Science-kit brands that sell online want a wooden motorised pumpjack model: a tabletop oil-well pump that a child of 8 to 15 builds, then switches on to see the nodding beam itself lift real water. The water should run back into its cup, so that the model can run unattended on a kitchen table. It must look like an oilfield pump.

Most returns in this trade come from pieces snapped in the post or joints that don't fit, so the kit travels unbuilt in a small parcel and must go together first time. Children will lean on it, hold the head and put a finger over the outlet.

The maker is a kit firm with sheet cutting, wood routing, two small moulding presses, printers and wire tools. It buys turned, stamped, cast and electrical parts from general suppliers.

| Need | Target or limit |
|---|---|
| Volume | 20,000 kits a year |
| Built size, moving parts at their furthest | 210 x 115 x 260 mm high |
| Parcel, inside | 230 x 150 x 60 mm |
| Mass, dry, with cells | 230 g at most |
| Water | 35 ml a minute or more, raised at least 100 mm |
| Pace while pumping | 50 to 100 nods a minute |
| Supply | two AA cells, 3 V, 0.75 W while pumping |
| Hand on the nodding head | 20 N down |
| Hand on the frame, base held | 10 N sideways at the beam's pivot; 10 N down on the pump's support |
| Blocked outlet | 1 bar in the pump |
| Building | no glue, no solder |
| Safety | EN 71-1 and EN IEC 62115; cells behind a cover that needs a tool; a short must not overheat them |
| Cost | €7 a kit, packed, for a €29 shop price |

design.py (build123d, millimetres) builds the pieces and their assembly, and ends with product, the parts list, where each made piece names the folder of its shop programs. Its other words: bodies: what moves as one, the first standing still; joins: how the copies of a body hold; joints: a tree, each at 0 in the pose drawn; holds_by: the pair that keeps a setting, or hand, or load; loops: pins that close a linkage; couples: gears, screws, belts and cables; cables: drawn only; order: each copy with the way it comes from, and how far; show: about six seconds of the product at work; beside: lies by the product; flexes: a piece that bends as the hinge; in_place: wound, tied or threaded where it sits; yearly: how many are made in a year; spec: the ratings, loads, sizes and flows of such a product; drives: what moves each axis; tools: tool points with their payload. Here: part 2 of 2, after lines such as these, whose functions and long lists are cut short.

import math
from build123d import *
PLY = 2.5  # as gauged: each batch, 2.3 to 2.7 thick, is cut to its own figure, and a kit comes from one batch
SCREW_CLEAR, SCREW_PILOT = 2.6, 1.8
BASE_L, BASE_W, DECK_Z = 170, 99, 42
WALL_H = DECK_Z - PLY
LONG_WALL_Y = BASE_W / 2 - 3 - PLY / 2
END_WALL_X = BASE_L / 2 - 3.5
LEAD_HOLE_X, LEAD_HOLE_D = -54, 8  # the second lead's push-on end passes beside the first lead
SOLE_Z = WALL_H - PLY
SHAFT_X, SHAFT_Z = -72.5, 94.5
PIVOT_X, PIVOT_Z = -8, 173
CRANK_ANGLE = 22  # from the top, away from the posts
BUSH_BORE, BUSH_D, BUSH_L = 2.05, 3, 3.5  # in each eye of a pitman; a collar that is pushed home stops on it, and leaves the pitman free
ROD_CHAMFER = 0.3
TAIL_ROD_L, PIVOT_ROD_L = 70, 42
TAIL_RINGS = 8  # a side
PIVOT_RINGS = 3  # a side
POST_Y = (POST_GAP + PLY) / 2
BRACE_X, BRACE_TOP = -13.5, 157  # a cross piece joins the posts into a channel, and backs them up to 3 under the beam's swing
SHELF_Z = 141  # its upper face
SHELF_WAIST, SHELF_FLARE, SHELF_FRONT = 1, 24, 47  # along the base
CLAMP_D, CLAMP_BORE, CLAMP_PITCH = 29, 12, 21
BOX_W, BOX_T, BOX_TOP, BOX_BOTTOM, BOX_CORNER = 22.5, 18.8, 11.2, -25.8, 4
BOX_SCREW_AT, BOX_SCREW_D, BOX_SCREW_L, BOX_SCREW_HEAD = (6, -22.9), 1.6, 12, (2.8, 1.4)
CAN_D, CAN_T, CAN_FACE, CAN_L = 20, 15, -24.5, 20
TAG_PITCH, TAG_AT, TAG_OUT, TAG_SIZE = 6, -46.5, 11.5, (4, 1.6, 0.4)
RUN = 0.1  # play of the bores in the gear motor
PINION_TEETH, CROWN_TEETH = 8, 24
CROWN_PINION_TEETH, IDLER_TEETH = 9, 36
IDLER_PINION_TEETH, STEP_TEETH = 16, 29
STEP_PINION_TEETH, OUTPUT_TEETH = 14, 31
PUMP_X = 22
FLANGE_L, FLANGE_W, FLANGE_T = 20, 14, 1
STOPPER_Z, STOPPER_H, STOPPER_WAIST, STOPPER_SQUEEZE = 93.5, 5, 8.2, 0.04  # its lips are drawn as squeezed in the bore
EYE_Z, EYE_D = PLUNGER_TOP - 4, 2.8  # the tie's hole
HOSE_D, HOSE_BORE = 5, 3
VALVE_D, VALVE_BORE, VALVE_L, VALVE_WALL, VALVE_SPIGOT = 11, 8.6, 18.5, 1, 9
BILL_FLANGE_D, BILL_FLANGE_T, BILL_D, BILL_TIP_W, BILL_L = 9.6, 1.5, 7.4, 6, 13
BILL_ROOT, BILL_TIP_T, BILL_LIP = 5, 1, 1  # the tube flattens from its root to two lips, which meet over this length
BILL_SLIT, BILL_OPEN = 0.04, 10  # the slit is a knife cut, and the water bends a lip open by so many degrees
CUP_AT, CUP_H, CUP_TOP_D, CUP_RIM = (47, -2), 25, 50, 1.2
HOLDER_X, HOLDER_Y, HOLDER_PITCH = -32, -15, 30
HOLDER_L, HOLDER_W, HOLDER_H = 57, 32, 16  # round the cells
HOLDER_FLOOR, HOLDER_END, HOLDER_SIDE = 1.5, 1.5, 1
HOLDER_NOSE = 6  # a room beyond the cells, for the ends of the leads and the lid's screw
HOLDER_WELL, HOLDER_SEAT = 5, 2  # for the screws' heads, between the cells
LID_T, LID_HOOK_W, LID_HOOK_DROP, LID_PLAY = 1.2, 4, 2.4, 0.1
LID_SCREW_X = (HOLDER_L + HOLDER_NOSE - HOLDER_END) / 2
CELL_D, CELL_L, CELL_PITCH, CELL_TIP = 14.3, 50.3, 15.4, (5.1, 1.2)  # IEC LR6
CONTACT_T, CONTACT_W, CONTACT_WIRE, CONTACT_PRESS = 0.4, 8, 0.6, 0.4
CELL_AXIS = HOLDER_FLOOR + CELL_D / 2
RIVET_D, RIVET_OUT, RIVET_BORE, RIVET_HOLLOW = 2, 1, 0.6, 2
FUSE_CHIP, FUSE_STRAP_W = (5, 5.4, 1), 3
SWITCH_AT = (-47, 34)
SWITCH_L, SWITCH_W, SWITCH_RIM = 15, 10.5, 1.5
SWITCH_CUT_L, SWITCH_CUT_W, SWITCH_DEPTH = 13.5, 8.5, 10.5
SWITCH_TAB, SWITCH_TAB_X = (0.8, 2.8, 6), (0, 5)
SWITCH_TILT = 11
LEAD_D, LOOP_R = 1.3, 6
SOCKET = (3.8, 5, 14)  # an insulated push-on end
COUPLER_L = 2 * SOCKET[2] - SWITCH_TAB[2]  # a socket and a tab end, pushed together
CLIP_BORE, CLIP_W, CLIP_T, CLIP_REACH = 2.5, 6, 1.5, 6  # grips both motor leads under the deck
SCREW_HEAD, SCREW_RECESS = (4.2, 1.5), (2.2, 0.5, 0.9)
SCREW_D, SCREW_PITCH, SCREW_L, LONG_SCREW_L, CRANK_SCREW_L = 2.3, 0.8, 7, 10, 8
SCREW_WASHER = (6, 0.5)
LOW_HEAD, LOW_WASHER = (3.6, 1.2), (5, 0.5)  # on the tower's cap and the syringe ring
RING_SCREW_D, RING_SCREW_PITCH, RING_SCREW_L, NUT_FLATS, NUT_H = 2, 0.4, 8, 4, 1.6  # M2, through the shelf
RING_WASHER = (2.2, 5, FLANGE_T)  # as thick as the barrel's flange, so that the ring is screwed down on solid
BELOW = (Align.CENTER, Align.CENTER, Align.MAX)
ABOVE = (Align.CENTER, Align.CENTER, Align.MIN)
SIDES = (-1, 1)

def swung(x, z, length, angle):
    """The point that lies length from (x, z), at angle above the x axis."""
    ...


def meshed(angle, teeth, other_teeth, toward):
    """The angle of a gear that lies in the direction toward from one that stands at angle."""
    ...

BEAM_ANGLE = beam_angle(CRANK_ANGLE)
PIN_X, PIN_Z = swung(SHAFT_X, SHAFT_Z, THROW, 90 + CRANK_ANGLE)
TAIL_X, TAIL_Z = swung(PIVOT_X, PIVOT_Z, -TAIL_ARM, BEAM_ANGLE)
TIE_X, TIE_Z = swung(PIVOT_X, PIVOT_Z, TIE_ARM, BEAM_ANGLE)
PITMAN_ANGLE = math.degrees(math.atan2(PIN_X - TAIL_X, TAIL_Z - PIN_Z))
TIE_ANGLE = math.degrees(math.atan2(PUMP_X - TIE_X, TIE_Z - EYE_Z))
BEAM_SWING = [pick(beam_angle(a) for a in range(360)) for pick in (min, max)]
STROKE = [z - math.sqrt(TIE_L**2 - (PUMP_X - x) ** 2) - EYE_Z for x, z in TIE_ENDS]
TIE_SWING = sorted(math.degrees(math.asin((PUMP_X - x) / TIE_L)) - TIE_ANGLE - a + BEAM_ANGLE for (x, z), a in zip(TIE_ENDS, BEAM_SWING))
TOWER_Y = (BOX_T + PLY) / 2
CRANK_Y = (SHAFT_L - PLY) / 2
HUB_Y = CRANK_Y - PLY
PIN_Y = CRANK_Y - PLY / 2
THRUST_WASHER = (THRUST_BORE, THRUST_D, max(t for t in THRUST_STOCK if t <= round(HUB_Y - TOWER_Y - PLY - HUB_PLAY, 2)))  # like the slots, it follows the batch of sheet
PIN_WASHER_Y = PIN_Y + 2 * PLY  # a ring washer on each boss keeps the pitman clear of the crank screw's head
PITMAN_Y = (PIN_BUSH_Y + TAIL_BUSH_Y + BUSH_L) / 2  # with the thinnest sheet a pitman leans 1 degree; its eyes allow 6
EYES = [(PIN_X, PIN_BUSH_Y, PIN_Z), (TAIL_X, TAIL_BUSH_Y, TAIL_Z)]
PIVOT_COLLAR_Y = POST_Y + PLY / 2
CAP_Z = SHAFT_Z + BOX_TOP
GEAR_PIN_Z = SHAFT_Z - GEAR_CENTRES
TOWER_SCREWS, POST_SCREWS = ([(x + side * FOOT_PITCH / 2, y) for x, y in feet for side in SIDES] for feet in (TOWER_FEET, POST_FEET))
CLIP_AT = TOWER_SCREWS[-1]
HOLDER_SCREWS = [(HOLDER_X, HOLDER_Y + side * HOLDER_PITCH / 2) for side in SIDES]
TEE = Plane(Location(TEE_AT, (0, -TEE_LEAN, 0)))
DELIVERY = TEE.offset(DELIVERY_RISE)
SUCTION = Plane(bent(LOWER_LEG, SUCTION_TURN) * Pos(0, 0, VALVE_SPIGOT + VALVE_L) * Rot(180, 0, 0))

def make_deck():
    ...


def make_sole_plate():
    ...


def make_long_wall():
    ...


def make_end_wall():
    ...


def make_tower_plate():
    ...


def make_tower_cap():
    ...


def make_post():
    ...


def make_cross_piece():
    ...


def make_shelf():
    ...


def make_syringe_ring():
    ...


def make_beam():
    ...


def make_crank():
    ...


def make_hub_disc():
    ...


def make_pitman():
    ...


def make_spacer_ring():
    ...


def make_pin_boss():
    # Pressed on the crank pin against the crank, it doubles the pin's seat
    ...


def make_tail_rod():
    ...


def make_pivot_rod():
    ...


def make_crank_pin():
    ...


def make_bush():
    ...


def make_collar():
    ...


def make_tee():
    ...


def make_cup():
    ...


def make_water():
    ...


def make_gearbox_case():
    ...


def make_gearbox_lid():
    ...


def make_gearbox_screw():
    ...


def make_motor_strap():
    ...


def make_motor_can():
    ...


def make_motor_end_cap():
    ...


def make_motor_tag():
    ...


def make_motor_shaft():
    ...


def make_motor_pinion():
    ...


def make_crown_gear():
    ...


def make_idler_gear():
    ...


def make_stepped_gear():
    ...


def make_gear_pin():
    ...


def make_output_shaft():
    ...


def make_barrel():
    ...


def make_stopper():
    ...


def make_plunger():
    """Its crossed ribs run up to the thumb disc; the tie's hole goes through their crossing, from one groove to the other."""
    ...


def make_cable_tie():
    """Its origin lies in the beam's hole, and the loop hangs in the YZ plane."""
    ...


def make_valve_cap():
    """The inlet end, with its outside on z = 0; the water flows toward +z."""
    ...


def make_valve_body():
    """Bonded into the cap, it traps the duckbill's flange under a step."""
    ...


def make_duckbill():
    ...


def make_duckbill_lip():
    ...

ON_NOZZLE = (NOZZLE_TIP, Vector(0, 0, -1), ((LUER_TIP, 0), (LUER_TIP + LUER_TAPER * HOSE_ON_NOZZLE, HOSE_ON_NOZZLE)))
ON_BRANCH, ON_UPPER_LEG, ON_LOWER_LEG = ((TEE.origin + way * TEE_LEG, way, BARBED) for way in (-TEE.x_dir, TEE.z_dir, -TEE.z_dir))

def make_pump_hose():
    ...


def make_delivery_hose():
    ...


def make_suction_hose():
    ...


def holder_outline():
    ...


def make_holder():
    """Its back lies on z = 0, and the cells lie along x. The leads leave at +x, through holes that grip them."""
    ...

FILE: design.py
def make_holder_lid():
    """Its inside lies on z = 0, over the cells. One end hooks into the holder's wall, and the other is screwed down."""
    with BuildPart() as lid:
        extrude(holder_outline(), amount=LID_T)
        with Locations((HOLDER_END - HOLDER_L / 2 + LID_PLAY, 0, -LID_HOOK_DROP)):
            Box(LID_T, LID_HOOK_W, LID_HOOK_DROP, align=(Align.MIN, Align.CENTER, Align.MIN))
            Box(HOLDER_END, LID_HOOK_W, LID_T, align=(Align.MAX, Align.CENTER, Align.MIN))
        with Locations((LID_SCREW_X, 0)):
            Hole(SCREW_CLEAR / 2)
    return lid.part


CONTACT_GAP = HOLDER_L - 2 * HOLDER_END - 2 * CONTACT_T - CELL_L  # left for the spring


def contact_spring():
    """A conical spring of three turns on a contact's face at z = 0, drawn a little into the cell that it presses."""
    low, high, steps = CONTACT_WIRE / 3, CONTACT_GAP + CONTACT_PRESS - CONTACT_WIRE / 2, 12
    points = [(*swung(0, 0, CONTACT_W / 2 - CONTACT_WIRE - 1.5 * k / steps, 90 * k), low + (high - low) * k / steps) for k in range(steps + 1)]
    with BuildPart() as spring:
        with BuildLine() as coil:
            arc = TangentArc(*points[:2], tangent=(-0.08, 1, 0.06))
            for point in points[2:]:
                arc = TangentArc(arc @ 1, point, tangent=arc % 1)
        with BuildSketch(Plane(points[0], z_dir=(-0.08, 1, 0.06))):
            Circle(CONTACT_WIRE / 2)
        sweep(path=coil.wire())
    return spring.part


def make_plus_contact():
    """A plate on the end wall at z = 0, with a hollow rivet through the wall for its lead."""
    with BuildPart() as contact:
        Box(CONTACT_W, CONTACT_W, CONTACT_T, align=ABOVE)
        Cylinder(RIVET_D / 2, HOLDER_END + RIVET_OUT, align=BELOW)
        with Locations((0, 0, -HOLDER_END - RIVET_OUT)):
            Cylinder(RIVET_BORE / 2, RIVET_HOLLOW, align=ABOVE, mode=Mode.SUBTRACT)
    return contact.part


def make_minus_contact():
    with BuildPart() as contact:
        add(make_plus_contact())
        with Locations((0, 0, CONTACT_T)):
            add(contact_spring())
    return contact.part


def make_bridge_plate():
    with BuildPart() as contact:
        Box(CONTACT_W, CONTACT_W, CONTACT_T, align=ABOVE)
    return contact.part


def make_bridge_contact():
    with BuildPart() as contact:
        add(make_bridge_plate())
        with Locations((0, 0, CONTACT_T)):
            add(contact_spring())
    return contact.part


def make_cell():
    with BuildPart() as cell:
        Cylinder(CELL_D / 2, CELL_L - CELL_TIP[1], align=ABOVE)
        chamfer(cell.edges().filter_by(GeomType.CIRCLE), 0.4)
        Cylinder(CELL_TIP[0] / 2, CELL_L, align=ABOVE)
    return cell.part


def make_fuse():
    """A flat PTC strap on the holder's end wall. It is the only link between the two cells, so every short runs through it."""
    with BuildPart() as fuse:
        Box(FUSE_STRAP_W, CELL_PITCH - CONTACT_W, CONTACT_T, align=ABOVE)
        Box(*FUSE_CHIP, align=ABOVE)
    return fuse.part


def make_lead_clip():
    """Drawn shut; its legs lie on z = 0 with the screw at the origin, and the leads run along y."""
    loop = (CLIP_REACH, CLIP_T + CLIP_BORE / 2)
    with BuildPart() as clip:
        with BuildSketch(Plane.XZ):
            with Locations((-CLIP_W / 2, 0)):
                Rectangle(CLIP_REACH + CLIP_W / 2, 2 * CLIP_T, align=(Align.MIN, Align.MIN))
            with Locations(loop):
                Circle(CLIP_BORE / 2 + CLIP_T)
                Circle(CLIP_BORE / 2, mode=Mode.SUBTRACT)
        extrude(amount=CLIP_W / 2, both=True)
        fillet(clip.edges().filter_by(Axis.Z).group_by(Axis.X)[0], CLIP_W / 3)
        Hole(SCREW_CLEAR / 2)
    return clip.part


def make_switch_housing():
    end = SWITCH_CUT_L / 2 - 0.2
    with BuildPart() as housing:
        Box(SWITCH_L, SWITCH_W, SWITCH_RIM, align=ABOVE)
        fillet(housing.edges().filter_by(Axis.Z), 1)
        chamfer(housing.faces().sort_by(Axis.Z)[-1].edges(), 0.5)
        Box(SWITCH_CUT_L - 0.3, SWITCH_CUT_W - 0.3, SWITCH_DEPTH, align=BELOW)
        with BuildSketch(Plane.XZ):  # snap wedges catch under the deck
            Polygon((end, 0.15 - PLY), (end, -0.65 * SWITCH_DEPTH), (end + 0.75, -PLY - 0.4), align=None)
            mirror(about=Plane.YZ)
        extrude(amount=0.22 * SWITCH_CUT_W, both=True)
        with Locations((0, 0, -4)):
            Box(SWITCH_CUT_L - 2.3, SWITCH_CUT_W - 1.7, SWITCH_L, align=ABOVE, mode=Mode.SUBTRACT)
        with Locations(Location((0, 0, SWITCH_RIM / 2), (90, 0, 0))):
            Cylinder(0.65, SWITCH_CUT_W - 0.8, mode=Mode.SUBTRACT)
        with Locations(*[(x, 0, -SWITCH_DEPTH) for x in SWITCH_TAB_X]):
            Box(*SWITCH_TAB, align=BELOW)
    return housing.part


def make_switch_rocker():
    """Its pivot is the y axis."""
    r, top = SWITCH_CUT_L / 2 - 1.3, SWITCH_RIM / 2 + 0.3
    tip = top + r * math.tan(math.radians(SWITCH_TILT))
    with BuildPart() as rocker:
        with BuildSketch(Plane.XZ):
            Circle(r)
            Polygon((0, top), (-r, tip), (-r, -2), (r, -2), (r, tip), align=None, mode=Mode.INTERSECT)
        extrude(amount=SWITCH_CUT_W / 2 - 1, both=True)
        Cylinder(0.6, SWITCH_CUT_W - 0.9, rotation=(90, 0, 0))
    return rocker.part


def make_tab_socket():
    """Crimped to its lead and pushed on a switch tab, from z = 0 down."""
    with BuildPart() as socket:
        Box(*SOCKET, align=BELOW)
        chamfer(socket.faces().sort_by(Axis.Z)[0].edges(), 0.7)
        Box(*SWITCH_TAB, align=BELOW, mode=Mode.SUBTRACT)
        with Locations((0, 0, -SWITCH_TAB[2])):
            Cylinder(LEAD_D / 2, SOCKET[2], align=BELOW, mode=Mode.SUBTRACT)
    return socket.part


def make_lead_coupler():
    """The push-on ends of the two black leads, drawn as one piece."""
    with BuildPart() as coupler:
        Box(SOCKET[0], SOCKET[1], COUPLER_L)
        chamfer(coupler.faces().filter_by(Axis.Z).edges(), 0.7)
        Hole(LEAD_D / 2)
    return coupler.part


def pan_screw(diameter, length, head):
    """A pan head with a cross recess, and a blunt end that can't prick."""
    with BuildPart() as screw:
        Cylinder(head[0] / 2, head[1], align=ABOVE)
        fillet(screw.edges().sort_by(Axis.Z)[-1], 0.9)
        with Locations(*[Location((0, 0, head[1]), (0, 0, angle)) for angle in (0, 90)]):
            Box(*SCREW_RECESS, align=BELOW, mode=Mode.SUBTRACT)
        Cylinder(diameter / 2, length, align=BELOW)
        chamfer(screw.edges().filter_by(GeomType.CIRCLE).sort_by(Axis.Z)[0], ROD_CHAMFER)
    return screw.part


def make_screw():
    return pan_screw(SCREW_D, SCREW_L, SCREW_HEAD)


def make_long_screw():
    return pan_screw(SCREW_D, LONG_SCREW_L, SCREW_HEAD)


def washer_screw(diameter, length, head, flange):
    with BuildPart() as screw:
        add(pan_screw(diameter, length, head))
        Cylinder(flange[0] / 2, flange[1], align=ABOVE)
    return screw.part


def make_cap_screw():
    return washer_screw(SCREW_D, SCREW_L, LOW_HEAD, LOW_WASHER)


def make_ring_screw():
    return washer_screw(RING_SCREW_D, RING_SCREW_L, LOW_HEAD, LOW_WASHER)


def make_nut():
    with BuildPart() as nut:
        with BuildSketch():
            RegularPolygon(NUT_FLATS / 2, 6, major_radius=False)
            Circle(RING_SCREW_D / 2, mode=Mode.SUBTRACT)
        extrude(amount=NUT_H)
    return nut.part


def washer(bore, outside, thickness):
    with BuildPart() as disc:
        Cylinder(outside / 2, thickness, align=ABOVE)
        Hole(bore / 2)
    return disc.part


def make_ring_washer():
    return washer(*RING_WASHER)


def make_thrust_washer():
    return washer(*THRUST_WASHER)


def make_crank_screw():
    """It seats on the shaft's end and is locked by the thread that it forms there; the flats carry the torque."""
    return washer_screw(SCREW_D, CRANK_SCREW_L, SCREW_HEAD, SCREW_WASHER)


def across(x, y, z, angle=0):
    """Turns a piece's z toward the front and its y up, then by angle about its z."""
    return Location((x, y, z), (90, 0, 0)) * Rot(0, 0, angle)


def upright(x, y, z, angle=0):
    """Stands a plywood piece along the base, with the middle of its thickness at y."""
    return across(x, y + PLY / 2, z, angle)


def outward(x, y, z):
    """Points a piece's z away from the middle of the base."""
    return Location((x, y, z), (-90 if y > 0 else 90, 0, 0))


STEP_ANGLE = meshed(CRANK_ANGLE, OUTPUT_TEETH, STEP_PINION_TEETH, -90)
IDLER_ANGLE = meshed(STEP_ANGLE, STEP_TEETH, IDLER_PINION_TEETH, 90)
CROWN_ANGLE = meshed(IDLER_ANGLE, IDLER_TEETH, CROWN_PINION_TEETH, -90)
PINION_ANGLE = 90 + 180 / PINION_TEETH - (CROWN_ANGLE + 90) * CROWN_TEETH / PINION_TEETH
MOTOR = across(SHAFT_X, 0, SHAFT_Z)
HOLDER = Location((HOLDER_X, HOLDER_Y, SOLE_Z), (180, 0, 0)) * Rot(0, 0, -90)
HOLDER_WALL = HOLDER_L / 2 - HOLDER_END
CELL_END = CELL_L - HOLDER_WALL + CONTACT_T
PLUS, MINUS = (Vector(HOLDER_X + side * CELL_PITCH / 2, HOLDER_Y + HOLDER_L / 2 + RIVET_OUT, SOLE_Z - CELL_AXIS) for side in (1, -1))
COUPLER_AT = Vector(MINUS.X - 2 * LOOP_R, MINUS.Y + HOLDER_NOSE - RIVET_OUT + LOOP_R, 20)  # it hangs upright beside the holder

if __name__ == "__main__":
    long_wall, end_wall, tower_plate, post = make_long_wall(), make_end_wall(), make_tower_plate(), make_post()
    crank, hub_disc, crank_pin, pitman, ring, collar = make_crank(), make_hub_disc(), make_crank_pin(), make_pitman(), make_spacer_ring(), make_collar()
    screw, crank_screw, gearbox_screw, tag, cell, socket = make_screw(), make_crank_screw(), make_gearbox_screw(), make_motor_tag(), make_cell(), make_tab_socket()
    long_screw, ring_screw, ring_washer, nut = make_long_screw(), make_ring_screw(), make_ring_washer(), make_nut()
    pin_boss, thrust_washer, bush, cap_screw = make_pin_boss(), make_thrust_washer(), make_bush(), make_cap_screw()
    valve_body, valve_cap, duckbill, duckbill_lip = make_valve_body(), make_valve_cap(), make_duckbill(), make_duckbill_lip()
    assembly = Compound(children=[
        Location((0, 0, WALL_H)) * make_deck(),  # Deck-1
        Location((0, 0, SOLE_Z)) * make_sole_plate(),  # Sole plate-1
        *[upright(0, side * LONG_WALL_Y, 0) * long_wall for side in SIDES],  # Long wall
        *[Pos(side * END_WALL_X, 0, 0) * Rot(0, 0, 90) * upright(0, 0, 0) * end_wall for side in SIDES],  # End wall
        *[upright(SHAFT_X, side * TOWER_Y, DECK_Z) * tower_plate for side in SIDES],  # Tower plate
        Location((SHAFT_X, 0, CAP_Z)) * make_tower_cap(),  # Tower cap-1
        *[upright(PIVOT_X, side * POST_Y, DECK_Z) * post for side in SIDES],  # Post
        Pos(BRACE_X, 0, DECK_Z) * Rot(0, 0, 90) * upright(0, 0, 0) * make_cross_piece(),  # Cross piece-1
        Location((PUMP_X, 0, SHELF_Z - PLY)) * make_shelf(),  # Shelf-1
        Location((PUMP_X, 0, SHELF_Z + FLANGE_T)) * make_syringe_ring(),  # Syringe ring-1
        *[Location((x, y, WALL_H), (180, 0, 0)) * screw for x, y in TOWER_SCREWS[:-1]],  # Screw
        *[Location((SHAFT_X, side * TOWER_Y, CAP_Z + PLY)) * cap_screw for side in SIDES],  # Cap screw
        *[Location((x, y, SOLE_Z - HOLDER_SEAT), (180, 0, 0)) * screw for x, y in HOLDER_SCREWS],  # Screw
        *[Location((x, y, SOLE_Z), (180, 0, 0)) * long_screw for x, y in POST_SCREWS],  # Long screw
        Location((*CLIP_AT, WALL_H - 2 * CLIP_T), (180, 0, 0)) * long_screw,  # Long screw-5
        Location((*CLIP_AT, WALL_H), (180, 0, 0)) * make_lead_clip(),  # Lead clip-1
        *[Location((PUMP_X, side * CLAMP_PITCH / 2, SHELF_Z)) * ring_washer for side in SIDES],  # Ring washer
        *[Location((PUMP_X, side * CLAMP_PITCH / 2, SHELF_Z + FLANGE_T + PLY)) * ring_screw for side in SIDES],  # Ring screw
        *[Location((PUMP_X, side * CLAMP_PITCH / 2, SHELF_Z - PLY - NUT_H)) * nut for side in SIDES],  # Nut
        MOTOR * make_gearbox_case(),  # Gearbox case-1
        MOTOR * make_gearbox_lid(),  # Gearbox lid-1
        *[MOTOR * Pos(side * BOX_SCREW_AT[0], BOX_SCREW_AT[1], BOX_T / 2 - BOX_SCREW_HEAD[1] - RUN) * gearbox_screw for side in SIDES],  # Gearbox screw
        MOTOR * make_motor_can(),  # Motor can-1
        MOTOR * make_motor_end_cap(),  # Motor end cap-1
        *[MOTOR * Pos(TAG_OUT, TAG_AT, side * TAG_PITCH / 2) * tag for side in SIDES],  # Motor tag
        MOTOR * make_motor_strap(),  # Motor strap-1
        Location((SHAFT_X, 0, SHAFT_Z)) * make_motor_shaft(),  # Motor shaft-1
        Location((SHAFT_X, 0, SHAFT_Z), (0, 0, PINION_ANGLE)) * make_motor_pinion(),  # Motor pinion-1
        across(SHAFT_X, 0, GEAR_PIN_Z) * make_gear_pin(),  # Gear pin-1
        across(SHAFT_X, 0, GEAR_PIN_Z, CROWN_ANGLE) * make_crown_gear(),  # Crown gear-1
        across(SHAFT_X, 0, SHAFT_Z, IDLER_ANGLE) * make_idler_gear(),  # Idler gear-1
        across(SHAFT_X, 0, GEAR_PIN_Z, STEP_ANGLE) * make_stepped_gear(),  # Stepped gear-1
        across(SHAFT_X, 0, SHAFT_Z, CRANK_ANGLE) * make_output_shaft(),  # Output shaft-1
        *[outward(SHAFT_X, side * (HUB_Y - PLY / 2 - THRUST_WASHER[2]), SHAFT_Z) * thrust_washer for side in SIDES],  # Thrust washer
        *[upright(SHAFT_X, side * HUB_Y, SHAFT_Z, CRANK_ANGLE) * hub_disc for side in SIDES],  # Hub disc
        *[upright(SHAFT_X, side * CRANK_Y, SHAFT_Z, CRANK_ANGLE) * crank for side in SIDES],  # Crank
        *[outward(SHAFT_X, side * (CRANK_Y + PLY / 2), SHAFT_Z) * crank_screw for side in SIDES],  # Crank screw
        *[outward(PIN_X, side * PIN_Y, PIN_Z) * crank_pin for side in SIDES],  # Crank pin
        *[upright(PIN_X, side * PITMAN_Y, PIN_Z, PITMAN_ANGLE) * pitman for side in SIDES],  # Pitman
        upright(PIVOT_X, 0, PIVOT_Z, BEAM_ANGLE) * make_beam(),  # Beam-1
        across(TAIL_X, 0, TAIL_Z) * make_tail_rod(),  # Tail rod-1
        across(PIVOT_X, 0, PIVOT_Z) * make_pivot_rod(),  # Pivot rod-1
        *[upright(PIN_X, side * (CRANK_Y + PLY), PIN_Z) * pin_boss for side in SIDES],  # Pin boss
        *[outward(PIN_X, side * PIN_WASHER_Y, PIN_Z) * ring_washer for side in SIDES],  # Ring washer
        *[upright(TAIL_X, side * (k + 1) * PLY, TAIL_Z) * ring for k in range(TAIL_RINGS) for side in SIDES],  # Spacer ring
        *[upright(PIVOT_X, side * (POST_Y - (k + 1) * PLY), PIVOT_Z) * ring for k in range(PIVOT_RINGS) for side in SIDES],  # Spacer ring
        *[outward(x, side * y, z) * bush for x, y, z in EYES for side in SIDES],  # Bush
        *[outward(x, side * (y + BUSH_L), z) * collar for x, y, z in EYES for side in SIDES],  # Collar
        *[outward(PIVOT_X, side * PIVOT_COLLAR_Y, PIVOT_Z) * collar for side in SIDES],  # Collar
        Location((TIE_X, 0, TIE_Z), (0, -TIE_ANGLE, 0)) * make_cable_tie(),  # Cable tie-1
        Location((PUMP_X, 0, SHELF_Z)) * make_barrel(),  # Barrel-1
        Location((PUMP_X, 0, STOPPER_Z)) * make_plunger(),  # Plunger-1
        Location((PUMP_X, 0, STOPPER_Z)) * make_stopper(),  # Stopper-1
        TEE.location * make_tee(),  # Tee-1
        Location(ON_NOZZLE[0]) * make_pump_hose(),  # Pump hose-1
        Location(ON_UPPER_LEG[0]) * make_delivery_hose(),  # Delivery hose-1
        Location(ON_LOWER_LEG[0]) * make_suction_hose(),  # Suction hose-1
        *[place.location * valve_body for place in (SUCTION, DELIVERY)],  # Valve body
        *[place.location * valve_cap for place in (SUCTION, DELIVERY)],  # Valve cap
        *[place.offset(VALVE_WALL).location * duckbill for place in (SUCTION, DELIVERY)],  # Duckbill
        *[place.offset(VALVE_WALL).location * duckbill_lip for place in (SUCTION, DELIVERY)],  # Duckbill lip
        Location(CUP_AT) * make_cup(),  # Cup-1
        Location(CUP_AT) * make_water(),  # Water-1
        HOLDER * make_holder(),  # Battery holder-1
        HOLDER * Location((HOLDER_WALL, CELL_PITCH / 2, CELL_AXIS), (0, -90, 0)) * make_plus_contact(),  # Plus contact-1
        HOLDER * Location((HOLDER_WALL, -CELL_PITCH / 2, CELL_AXIS), (0, -90, 0)) * make_minus_contact(),  # Minus contact-1
        HOLDER * Location((-HOLDER_WALL, CELL_PITCH / 2, CELL_AXIS), (0, 90, 0)) * make_bridge_contact(),  # Bridge contact-1
        HOLDER * Location((-HOLDER_WALL, -CELL_PITCH / 2, CELL_AXIS), (0, 90, 0)) * make_bridge_plate(),  # Bridge plate-1
        HOLDER * Location((-HOLDER_WALL, 0, CELL_AXIS), (0, 90, 0)) * make_fuse(),  # Fuse-1
        *[HOLDER * Location((-side * CELL_END, side * CELL_PITCH / 2, CELL_AXIS), (0, 90 * side, 0)) * cell for side in SIDES],  # Cell
        HOLDER * Pos(0, 0, HOLDER_H) * make_holder_lid(),  # Holder lid-1
        HOLDER * Pos(LID_SCREW_X, 0, HOLDER_H + LID_T) * screw,  # Screw-6
        Location((*SWITCH_AT, DECK_Z)) * make_switch_housing(),  # Switch housing-1
        Location((*SWITCH_AT, DECK_Z + SWITCH_RIM / 2), (0, -SWITCH_TILT, 0)) * make_switch_rocker(),  # Switch rocker-1
        *[Location((SWITCH_AT[0] + x, SWITCH_AT[1], DECK_Z - SWITCH_DEPTH)) * socket for x in SWITCH_TAB_X],  # Tab socket
        Location(COUPLER_AT) * make_lead_coupler(),  # Lead coupler-1
    ])


def copies(name, *numbers):
    return [f"{name}-{n}" for n in numbers]


def hinge(name, on, moves, x, z, y=0, **more):
    """A hinge across the base; a positive angle raises what lies toward the horsehead."""
    return {"name": name, "type": "hinge", "on": on, "moves": moves, "at": [x, y, z], "axis": [0, -1, 0], **more}


def push(names, way, travel, **more):
    return {"put": names if isinstance(names, list) else [names], "from": list(way), "travel": travel, **more}


def part_of(unit, material, finish, grams, **more):
    return {"bought": unit, "material": material, "finish": finish, "grams": grams, **more}


def bought_screw(head, length, grams):
    thread = {"male": True, "d": SCREW_D, "pitch": -SCREW_PITCH, "from": [0, 0, 0], "to": [0, 0, -length]}
    return part_of(f"{head}-head tapping screw {SCREW_D} x {length}, blunt end", "steel", "nickel", grams, threads=[thread])


UP, DOWN, FRONT, BACK = (0, 0, 1), (0, 0, -1), (0, -1, 0), (0, 1, 0)
PAIR = ((1, FRONT), (2, BACK))
PLYWOOD = ("Deck", "Sole plate", "Long wall", "End wall", "Tower plate", "Tower cap", "Post", "Cross piece", "Shelf", "Syringe ring", "Beam", "Crank", "Hub disc", "Pin boss", "Pitman", "Spacer ring")
GEAR_MOTOR = "TT gear motor with 1:48 gearbox, 3-6 V, 90 rpm at 3 V, shaft on both sides"
SYRINGE = f"syringe 3 ml, Luer slip, for model kits, with a {EYE_D} mm cross hole in its plunger"  # it comes drilled from the syringe's supplier
VALVE = "in-line duckbill check valve, 4 mm spigots"
HOSE = f"clear soft PVC hose {HOSE_BORE} x {HOSE_D}"
BATTERY_HOLDER = "battery holder 2 x AA with screwed lid and resettable PTC fuse (0.9 A hold, 1.8 A trip), 63 x 32 x 17, leads, 3 V"
SWITCH = "mini rocker switch 15 x 10.5, cut-out 13.5 x 8.5, 1-pole, 3 A, for panels of 2 to 3 mm"
GEAR_MOTOR_COPIES = ["Gearbox case-1", "Gearbox lid-1", *copies("Gearbox screw", 1, 2), "Motor can-1", "Motor end cap-1", *copies("Motor tag", 1, 2), "Motor strap-1",
                     "Motor shaft-1", "Motor pinion-1", "Gear pin-1", "Crown gear-1", "Idler gear-1", "Stepped gear-1", "Output shaft-1"]
TAIL_RING_NUMBERS = range(1, 1 + 2 * TAIL_RINGS)
PIVOT_RING_NUMBERS = range(TAIL_RING_NUMBERS.stop, TAIL_RING_NUMBERS.stop + 2 * PIVOT_RINGS)
SHOW_TURNS = 6
LEAD_OUT = (0, HOLDER_NOSE - RIVET_OUT, 0)
TAB_END_Z = DECK_Z - SWITCH_DEPTH - SWITCH_TAB[2]
TAG_X, TAG_Z = SHAFT_X + TAG_OUT, SHAFT_Z + TAG_AT
MOTOR_TAB, SUPPLY_TAB = (Vector(SWITCH_AT[0] + x, SWITCH_AT[1], TAB_END_Z) for x in SWITCH_TAB_X)


def lead(colour, *points):
    return {"d": LEAD_D, "finish": f"{colour} plastic", "through": [["frame", list(at), list(way)] for at, way in points]}


def motor_lead(side):
    """From its tag down through the deck, round a slack loop, and out through the clip."""
    hole, clip = LEAD_HOLE_X + side * 0.8, CLIP_AT[0] + CLIP_REACH + side * (CLIP_BORE - LEAD_D) / 2
    step, z = (clip - hole) / 3, WALL_H - CLIP_T - CLIP_BORE / 2
    return [((TAG_X, side * TAG_PITCH / 2, TAG_Z), (1, 0, 0.2 * side)), ((hole, 0, DECK_Z), DOWN), ((hole, 0, z - LOOP_R), DOWN),
            ((hole + step, -LOOP_R, z - 2 * LOOP_R), (-0.3, -1, 0)), ((clip - step, -2 * LOOP_R, z - LOOP_R), (-0.3, 0, 1)),
            ((clip, -LOOP_R, z), BACK), ((clip, CLIP_AT[1] + CLIP_W / 2 + 1, z), BACK)]


def valve(number):
    return [f"{name}-{number}" for name in ("Valve body", "Valve cap", "Duckbill", "Duckbill lip")]


product = {
    "name": "A motorised plywood pumpjack with a syringe pump",
    "yearly": 20000,
    "pieces": {
        **{name: {"folder": name.lower().replace(" ", "_"), "material": "plywood", "finish": "spruce"} for name in PLYWOOD},
        **{name: {"folder": name.lower().replace(" ", "_"), "material": "stainless steel 304", "finish": "stainless steel"} for name in ("Tail rod", "Pivot rod", "Crank pin")},
        "Collar": part_of("push-on axle collar for 2 mm model axles, orange", "LDPE", "#ff8a10 plastic", 0.05),
        "Bush": part_of(f"brass spacer sleeve {BUSH_BORE} x {BUSH_D} x {BUSH_L}", "brass", "brass", 0.11),
        "Tee": part_of("barbed tee 4 mm, clear", "PP", "clear", 0.25),
        "Cup": part_of(f"portion cup 35 ml, {CUP_TOP_D} x {CUP_H}, clear", "PP", "clear", 4.3),
        "Water": part_of("water, dyed blue", "water", "#1080d0 plastic", 12, prop=True),  # tap water, not part of the kit
        "Screw": bought_screw("pan", SCREW_L, 0.3),
        "Long screw": bought_screw("pan", LONG_SCREW_L, 0.4),
        "Crank screw": bought_screw("washer", CRANK_SCREW_L, 0.4),
        "Cap screw": bought_screw("washer", SCREW_L, 0.3),
        "Ring screw": part_of(f"washer-head machine screw M{RING_SCREW_D} x {RING_SCREW_L}, with a nylon locking patch", "steel", "nickel", 0.3,
                              threads=[{"male": True, "d": RING_SCREW_D, "pitch": RING_SCREW_PITCH, "from": [0, 0, 0], "to": [0, 0, -RING_SCREW_L]}]),
        "Ring washer": part_of("plastic washer M2, {} x {} x {}, nylon".format(*RING_WASHER), "pa66", "white plastic", 0.02),
        "Thrust washer": part_of("plastic washer M6, {} x {} x {}, thin, nylon".format(*THRUST_WASHER), "pa66", "white plastic", 0.09),
        "Nut": {"bought": f"ISO4032 M{RING_SCREW_D}"},
        "Gearbox case": part_of(GEAR_MOTOR, "ABS", "#f0cc00 plastic", 3.6),
        "Gearbox lid": part_of(GEAR_MOTOR, "ABS", "#f0cc00 plastic", 3.6),
        "Gearbox screw": part_of(GEAR_MOTOR, "steel", "zinc steel", 0.25),
        "Motor can": part_of(GEAR_MOTOR, "zinc steel", "zinc steel", 15.5),
        "Motor end cap": part_of(GEAR_MOTOR, "PA6", "black plastic", 1.8),
        "Motor tag": part_of(GEAR_MOTOR, "brass", "brass", 0.02),
        "Motor strap": part_of(GEAR_MOTOR, "PC", "clear", 0.4, flexible=True),
        "Motor shaft": part_of(GEAR_MOTOR, "steel", "steel", 0.9),
        "Motor pinion": part_of(GEAR_MOTOR, "acetal (POM)", "white plastic", 0.1),
        "Gear pin": part_of(GEAR_MOTOR, "steel", "steel", 0.45),
        "Crown gear": part_of(GEAR_MOTOR, "acetal (POM)", "white plastic", 0.45),
        "Idler gear": part_of(GEAR_MOTOR, "acetal (POM)", "white plastic", 0.95),
        "Stepped gear": part_of(GEAR_MOTOR, "acetal (POM)", "white plastic", 0.6),
        "Output shaft": part_of(GEAR_MOTOR, "acetal (POM)", "white plastic", 1.7),
        "Cable tie": part_of("cable tie 2.5 x 100, nylon, 80 N", "pa66", "white plastic", 0.3, flexible=True),
        "Barrel": part_of(SYRINGE, "PP", "clear", 1.4),
        "Plunger": part_of(SYRINGE, "PP", "clear", 1.0),
        "Stopper": part_of(SYRINGE, "rubber", "black rubber", 0.3),
        **{name: part_of(HOSE, "soft PVC", "clear", grams, tube=HOSE_D) for name, grams in (("Pump hose", 0.65), ("Delivery hose", 0.45), ("Suction hose", 0.35))},
        "Valve body": part_of(VALVE, "acrylic", "clear", 0.85),
        "Valve cap": part_of(VALVE, "acrylic", "clear", 0.25),
        **{name: part_of(VALVE, "silicone", "#e8382c plastic", grams) for name, grams in (("Duckbill", 0.22), ("Duckbill lip", 0.06))},
        "Battery holder": part_of(BATTERY_HOLDER, "ABS", "black plastic", 9.5),
        "Holder lid": part_of(BATTERY_HOLDER, "ABS", "black plastic", 2.5),
        **{name: part_of(BATTERY_HOLDER, "steel, nickel plated", "nickel", grams) for name, grams in (("Plus contact", 0.25), ("Bridge plate", 0.2))},
        **{name: part_of(BATTERY_HOLDER, "spring steel, nickel plated", "nickel", grams, flexible=True) for name, grams in (("Minus contact", 0.35), ("Bridge contact", 0.3))},
        "Cell": {"bought": "CELL AA", "finish": "#b87333 plastic", "grams": 23},
        "Fuse": part_of(BATTERY_HOLDER, "nickel", "#d8a830 plastic", 0.15),
        "Lead clip": part_of(f"nylon P-clip {CLIP_BORE} mm, {CLIP_W} wide, black", "pa6", "black plastic", 0.15),
        "Switch housing": part_of(SWITCH, "pa66", "black plastic", 1.4),
        "Switch rocker": part_of(SWITCH, "pa66", "#c01828 plastic", 0.5),
        "Tab socket": part_of("push-on receptacle 2.8 x 0.8 with insulating sheath, for leads of 0.14 mm2", "soft PVC", "clear", 0.35),
        "Lead coupler": part_of("push-on receptacle and tab end 2.8 x 0.8 with insulating sheaths, for leads of 0.14 mm2", "soft PVC", "clear", 0.6),
    },

    "bodies": {
        "frame": ["Deck-1"],  # the pivot rod and its rings may creep round in it
        "cranks": ["Output shaft-1", *copies("Ring washer", 3, 4), *[f"{name}-{n}" for name in ("Thrust washer", "Hub disc", "Crank", "Crank screw", "Crank pin", "Pin boss", "Bush", "Collar") for n in (1, 2)]],  # the washers lie loose
        "stepped gear": ["Stepped gear-1"],
        "idler gear": ["Idler gear-1"],
        "crown gear": ["Crown gear-1"],
        "rotor": ["Motor shaft-1", "Motor pinion-1"],
        "near pitman": ["Pitman-1"],
        "far pitman": ["Pitman-2"],
        "beam": ["Beam-1", "Tail rod-1", *copies("Spacer ring", *TAIL_RING_NUMBERS), *copies("Bush", 3, 4), *copies("Collar", 3, 4)],  # rod and rings may creep round too
        "tie": ["Cable tie-1"],  # a springy loop that pulls and pushes as a link; it gives 0.3 mm under 2 N
        "plunger": ["Plunger-1", "Stopper-1"],
        "suction lip": ["Duckbill lip-1"],
        "delivery lip": ["Duckbill lip-2"],
        "rocker": ["Switch rocker-1"],
    },
    "joins": [
        *[[f"Long wall-{n}", other, "press"] for n in (1, 2) for other in ("Deck-1", "End wall-1", "End wall-2")],
        *[[f"Post-{n}", other, "press"] for n in (1, 2) for other in ("Cross piece-1", "Shelf-1", "Deck-1", "Sole plate-1")],
        ["Shelf-1", "Cross piece-1", "press"],
        *[["Output shaft-1", f"{other}-{n}", "press"] for n in (1, 2) for other in ("Hub disc", "Crank")],
        *[[f"Crank pin-{n}", f"{other}-{n}", "press"] for n in (1, 2) for other in ("Crank", "Pin boss", "Collar")],
        *[["Tail rod-1", other, "press"] for other in ("Collar-3", "Collar-4")],
        *[["Pivot rod-1", other, "press"] for other in ("Collar-5", "Collar-6")],
        *[[f"{name} hose-1", other, "press"] for name, far in (("Pump", "Barrel-1"), ("Delivery", "Valve cap-2"), ("Suction", "Valve body-1")) for other in ("Tee-1", far)],
        ["Switch housing-1", "Deck-1", "snap"],
        *[[f"Tab socket-{n}", "Switch housing-1", "press"] for n in (1, 2)],
        ["Water-1", "Cup-1", "rests"],
    ],
    "joints": [
        hinge("crank", "frame", "cranks", SHAFT_X, SHAFT_Z),
        hinge("stepped gear", "frame", "stepped gear", SHAFT_X, GEAR_PIN_Z),
        hinge("idler gear", "frame", "idler gear", SHAFT_X, SHAFT_Z),
        hinge("crown gear", "frame", "crown gear", SHAFT_X, GEAR_PIN_Z),
        {"name": "rotor", "type": "hinge", "on": "frame", "moves": "rotor", "at": [SHAFT_X, 0, SHAFT_Z + CAN_FACE], "axis": UP},
        hinge("near crank pin", "cranks", "near pitman", PIN_X, PIN_Z, -PITMAN_Y),
        hinge("far crank pin", "cranks", "far pitman", PIN_X, PIN_Z, PITMAN_Y),
        hinge("beam", "frame", "beam", PIVOT_X, PIVOT_Z, range=[round(a - BEAM_ANGLE, 2) for a in BEAM_SWING]),
        hinge("tie", "beam", "tie", TIE_X, TIE_Z, range=[round(a, 2) for a in TIE_SWING]),
        {"name": "plunger", "type": "slide", "on": "frame", "moves": "plunger", "at": [PUMP_X, 0, STOPPER_Z], "axis": UP, "range": [round(s, 2) for s in STROKE]},
        *[{"name": f"{name} valve", "type": "hinge", "on": "frame", "moves": f"{name} lip", "at": place.from_local_coords((0, BILL_D / 2, VALVE_WALL + BILL_ROOT)), "axis": -place.x_dir,
           "range": [0, BILL_OPEN], "flexes": f"Duckbill lip-{n}", "holds_by": "load"} for n, name, place in ((1, "suction", SUCTION), (2, "delivery", DELIVERY))],
        {"name": "switch", "type": "hinge", "on": "frame", "moves": "rocker", "at": [*SWITCH_AT, DECK_Z + SWITCH_RIM / 2], "axis": BACK, "range": [0, 2 * SWITCH_TILT],
         "holds_by": ["Switch housing-1", "Switch rocker-1"]},
    ],
    "loops": [
        {"between": ["near pitman", "beam"], "at": [TAIL_X, -PITMAN_Y, TAIL_Z], "axis": FRONT},
        {"between": ["far pitman", "beam"], "at": [TAIL_X, PITMAN_Y, TAIL_Z], "axis": FRONT},
        {"between": ["tie", "plunger"], "at": [PUMP_X, 0, EYE_Z], "axis": FRONT},
    ],
    "couples": [
        {"follows": "stepped gear", "drive": "crank", "ratio": -OUTPUT_TEETH / STEP_PINION_TEETH, "between": ["Stepped gear-1", "Output shaft-1"]},
        {"follows": "idler gear", "drive": "stepped gear", "ratio": -STEP_TEETH / IDLER_PINION_TEETH, "between": ["Idler gear-1", "Stepped gear-1"]},
        {"follows": "crown gear", "drive": "idler gear", "ratio": -IDLER_TEETH / CROWN_PINION_TEETH, "between": ["Crown gear-1", "Idler gear-1"]},
        {"follows": "rotor", "drive": "crown gear", "ratio": -CROWN_TEETH / PINION_TEETH, "between": ["Motor pinion-1", "Crown gear-1"]},
    ],
    # On 3 V the gear motor runs free at 90 rpm, and stalls at half of the 0.08 N m that it gives on 6 V.
    # Stopper and water ask 1.8 N on a lever of 6.5 mm at most: 0.014 N m with the pins' friction, and about 70 rpm.
    "drives": [{"joint": "crank", "by": ["Motor can-1", "Motor shaft-1"], "rated": 0.02, "peak": 0.04, "speed": 540}],
    "tools": [{"on": "Stopper-1", "at": [PUMP_X, 0, STOPPER_Z], "payload_kg": 0.001}],  # one stroke of water
    # One rail: 3 V from two AA cells in series, 0.25 A pumping and 0.5 A stalled, on leads of 0.14 mm2. The fuse lies between the cells, and any short trips it at 1.8 A.
    # Plus: holder, red lead, 3 A rocker switch, red lead, motor. Minus: motor, black lead, coupler, holder.
    # Motor and holder come with their leads on, and the maker crimps a push-on end to each; the builder pushes three joints together, two on the switch's tabs and the coupler.
    # The switch is the motor's only driver and the stop; there is no brake, encoder, sensor or fan.
    "cables": [
        lead("red", (PLUS, BACK), (PLUS + LEAD_OUT, BACK), ((-27, 29, 22), (-0.5, 0.4, -0.8)), ((-36, 33, 10.5), (-1, 0.2, 0)), (SUPPLY_TAB - (0, 0, 9), UP), (SUPPLY_TAB, UP)),
        lead("red", *motor_lead(-1), ((-62, 28, 28), (0, 0.5, -1)), ((-54, 33, 11), (1, 0.3, 0)), (MOTOR_TAB - (0, 0, 9), UP), (MOTOR_TAB, UP)),
        lead("black", *motor_lead(1), (COUPLER_AT + (0, 0, COUPLER_L / 2), DOWN), (COUPLER_AT - (0, 0, COUPLER_L / 2), DOWN),
             (COUPLER_AT + (LOOP_R, 0, -COUPLER_L / 2 - LOOP_R), (1, 0, 0)), (COUPLER_AT + (2 * LOOP_R, 0, -COUPLER_L / 2), UP),
             (MINUS + LEAD_OUT + (0, LOOP_R, -LOOP_R), UP), (MINUS + LEAD_OUT, FRONT), (MINUS, FRONT)),
    ],
    "order": [
        {"put": ["Deck-1"]},
        {"group": "tower", "steps": [{"put": GEAR_MOTOR_COPIES}, *[push(f"Tower plate-{n}", way, 15) for n, way in PAIR], push("Tower cap-1", UP, 10),
                                     push(copies("Cap screw", 1, 2), UP, 10)]},
        push("@tower", UP, 10),
        push("Lead clip-1", DOWN, 10),
        push([*copies("Screw", 1, 2, 3), "Long screw-5"], DOWN, 12),
        {"group": "shelf", "steps": [{"put": ["Shelf-1"]}, push(["Barrel-1", "Plunger-1", "Stopper-1"], UP, 72), push(copies("Ring washer", 1, 2), UP, 5), push("Syringe ring-1", UP, 25),
                                     push(copies("Ring screw", 1, 2), UP, 10), push(copies("Nut", 1, 2), DOWN, 5), push("Cross piece-1", (-1, 0, 0), 8)]},
        # The mast is built lying on its near post: rings and beam are stacked on the standing rod before the far post closes it
        {"group": "mast", "steps": [{"put": ["Pivot rod-1"]}, push("Collar-5", FRONT, 14), push("Post-1", BACK, 36), push("@shelf", BACK, 12),
                                    *[push(f"Spacer ring-{n}", BACK, 36) for n in PIVOT_RING_NUMBERS[::2]], push("Beam-1", BACK, 30),
                                    *[push(f"Spacer ring-{n}", BACK, 30) for n in PIVOT_RING_NUMBERS[::-2]], push("Post-2", BACK, 16), push("Collar-6", BACK, 14)]},
        push("@mast", UP, 10),
        push("Sole plate-1", DOWN, 10),
        push(copies("Long screw", 1, 2, 3, 4), DOWN, 12),
        push(["Switch housing-1", "Switch rocker-1"], UP, 20),
        push(["Battery holder-1", "Plus contact-1", "Minus contact-1", "Bridge contact-1", "Bridge plate-1", "Fuse-1"], DOWN, 20),
        push(copies("Screw", 4, 5), DOWN, 20),
        push(copies("Tab socket", 1, 2), DOWN, 10),
        push("Lead coupler-1", DOWN, 10),  # its halves come on the two black leads
        {"group": "walls", "steps": [{"put": ["Long wall-1"]}, push(copies("End wall", 1, 2), BACK, 10), push("Long wall-2", BACK, 10)]},
        push("@walls", DOWN, 25),
        push("Tail rod-1", FRONT, 40),
        *[push(f"Spacer ring-{n}", FRONT if n % 2 else BACK, 36) for n in TAIL_RING_NUMBERS],
        # Each crank gets its boss, washer, bush, pitman and collar with the pin's head on the bench, and only then goes on the shaft
        *[step for n, way in PAIR for step in (
            push(f"Bush-{n + 2}", way, 16),
            push(f"Thrust washer-{n}", way, 10),
            push(f"Hub disc-{n}", way, 10),
            {"group": f"crank {n}", "steps": [{"put": [f"Crank pin-{n}"]}, *[push(f"{name}-{n}", way, 16) for name in ("Crank", "Pin boss")],
                                              push(f"Ring washer-{n + 2}", way, 16), *[push(f"{name}-{n}", way, 16) for name in ("Bush", "Pitman", "Collar")]]},
            push(f"@crank {n}", way, 16),
            push(f"Crank screw-{n}", way, 10),
            push(f"Collar-{n + 2}", way, 14))],
        {"put": ["Cable tie-1"], "in_place": "tied"},
        {"group": "pump line", "steps": [{"put": ["Tee-1"]}, push("Pump hose-1", -TEE.x_dir, 12), push("Delivery hose-1", TEE.z_dir, 12), push("Suction hose-1", -TEE.z_dir, 12)]},
        push("@pump line", DOWN, 10),
        push(valve(2), DELIVERY.z_dir, 6),
        push(valve(1), -SUCTION.z_dir, 8),
        push(copies("Cell", 1, 2), DOWN, 20),
        {"put": ["Holder lid-1"], "path": [[0, HOLDER_END, 0], [0, 0, -10]]},
        push("Screw-6", DOWN, 10),
        {"group": "well", "steps": [{"put": ["Cup-1"]}, push("Water-1", UP, 32)]},
        push("@well", -SUCTION.z_dir, 32),  # the water is poured, and the rig is set down over the cup
    ],
    "beside": ["Cup-1"],
    # The outlet is bare and stands over the middle of the cup. At 70 rpm the water leaves it at 0.43 m/s at most, rises 10 of the 15 mm to the shelf,
    # and would come down within 13 mm of the middle of the cup's 48 mm mouth, but it strikes the pump hose on its way.
    "show": [
        {"move": {"switch": 2 * SWITCH_TILT}, "seconds": 0.4},
        *[{"move": {"crank": 90 * (k + 1) - CRANK_ANGLE, "suction valve": BILL_OPEN * (k % 4 == 0), "delivery valve": BILL_OPEN * (k % 4 == 2)}, "seconds": 0.22, "steady": True}
          for k in range(4 * SHOW_TURNS)],
        {"move": {"switch": 0, "crank": 360 * SHOW_TURNS}, "seconds": 0.3},
    ],
    "spec": {
        "size": [None, BASE_W, None],
        "grams": 190,  # an estimate, dry and with its cells
        "volts": 3,
        "watts": 0.75,
        "work": [{"drive": "crank", "by": "motor", "out": "plunger", "travel": 12, "newtons": 2, "rated": 20}],
        "loads": [  # the stalled motor, a blocked outlet, and a child's hand with the base held
            {"joint": "crank", "newton_metres": 0.04},
            {"in": "Barrel-1", "bar": 1},
            {"on": "Beam-1", "newtons": 20, "way": DOWN, "at": [TIE_X + 50, 0, TIE_Z + 10]},
            {"on": "Shelf-1", "newtons": 10, "way": DOWN, "at": [SHELF_FRONT - 2, 0, SHELF_Z]},
            {"on": "Pivot rod-1", "newtons": 10, "way": BACK, "at": [PIVOT_X, -PIVOT_ROD_L / 2, PIVOT_Z]},
        ],
        "flows": [{"of": "water", "bar": 0.1, "in": SUCTION.offset(2 - VALVE_SPIGOT).origin, "out": DELIVERY.offset(VALVE_L + VALVE_SPIGOT - 2).origin,
                   "open": {"suction valve": BILL_OPEN, "delivery valve": BILL_OPEN}, "shut": {"suction valve": 0, "delivery valve": 0}, "bore": 1}],
    },
}
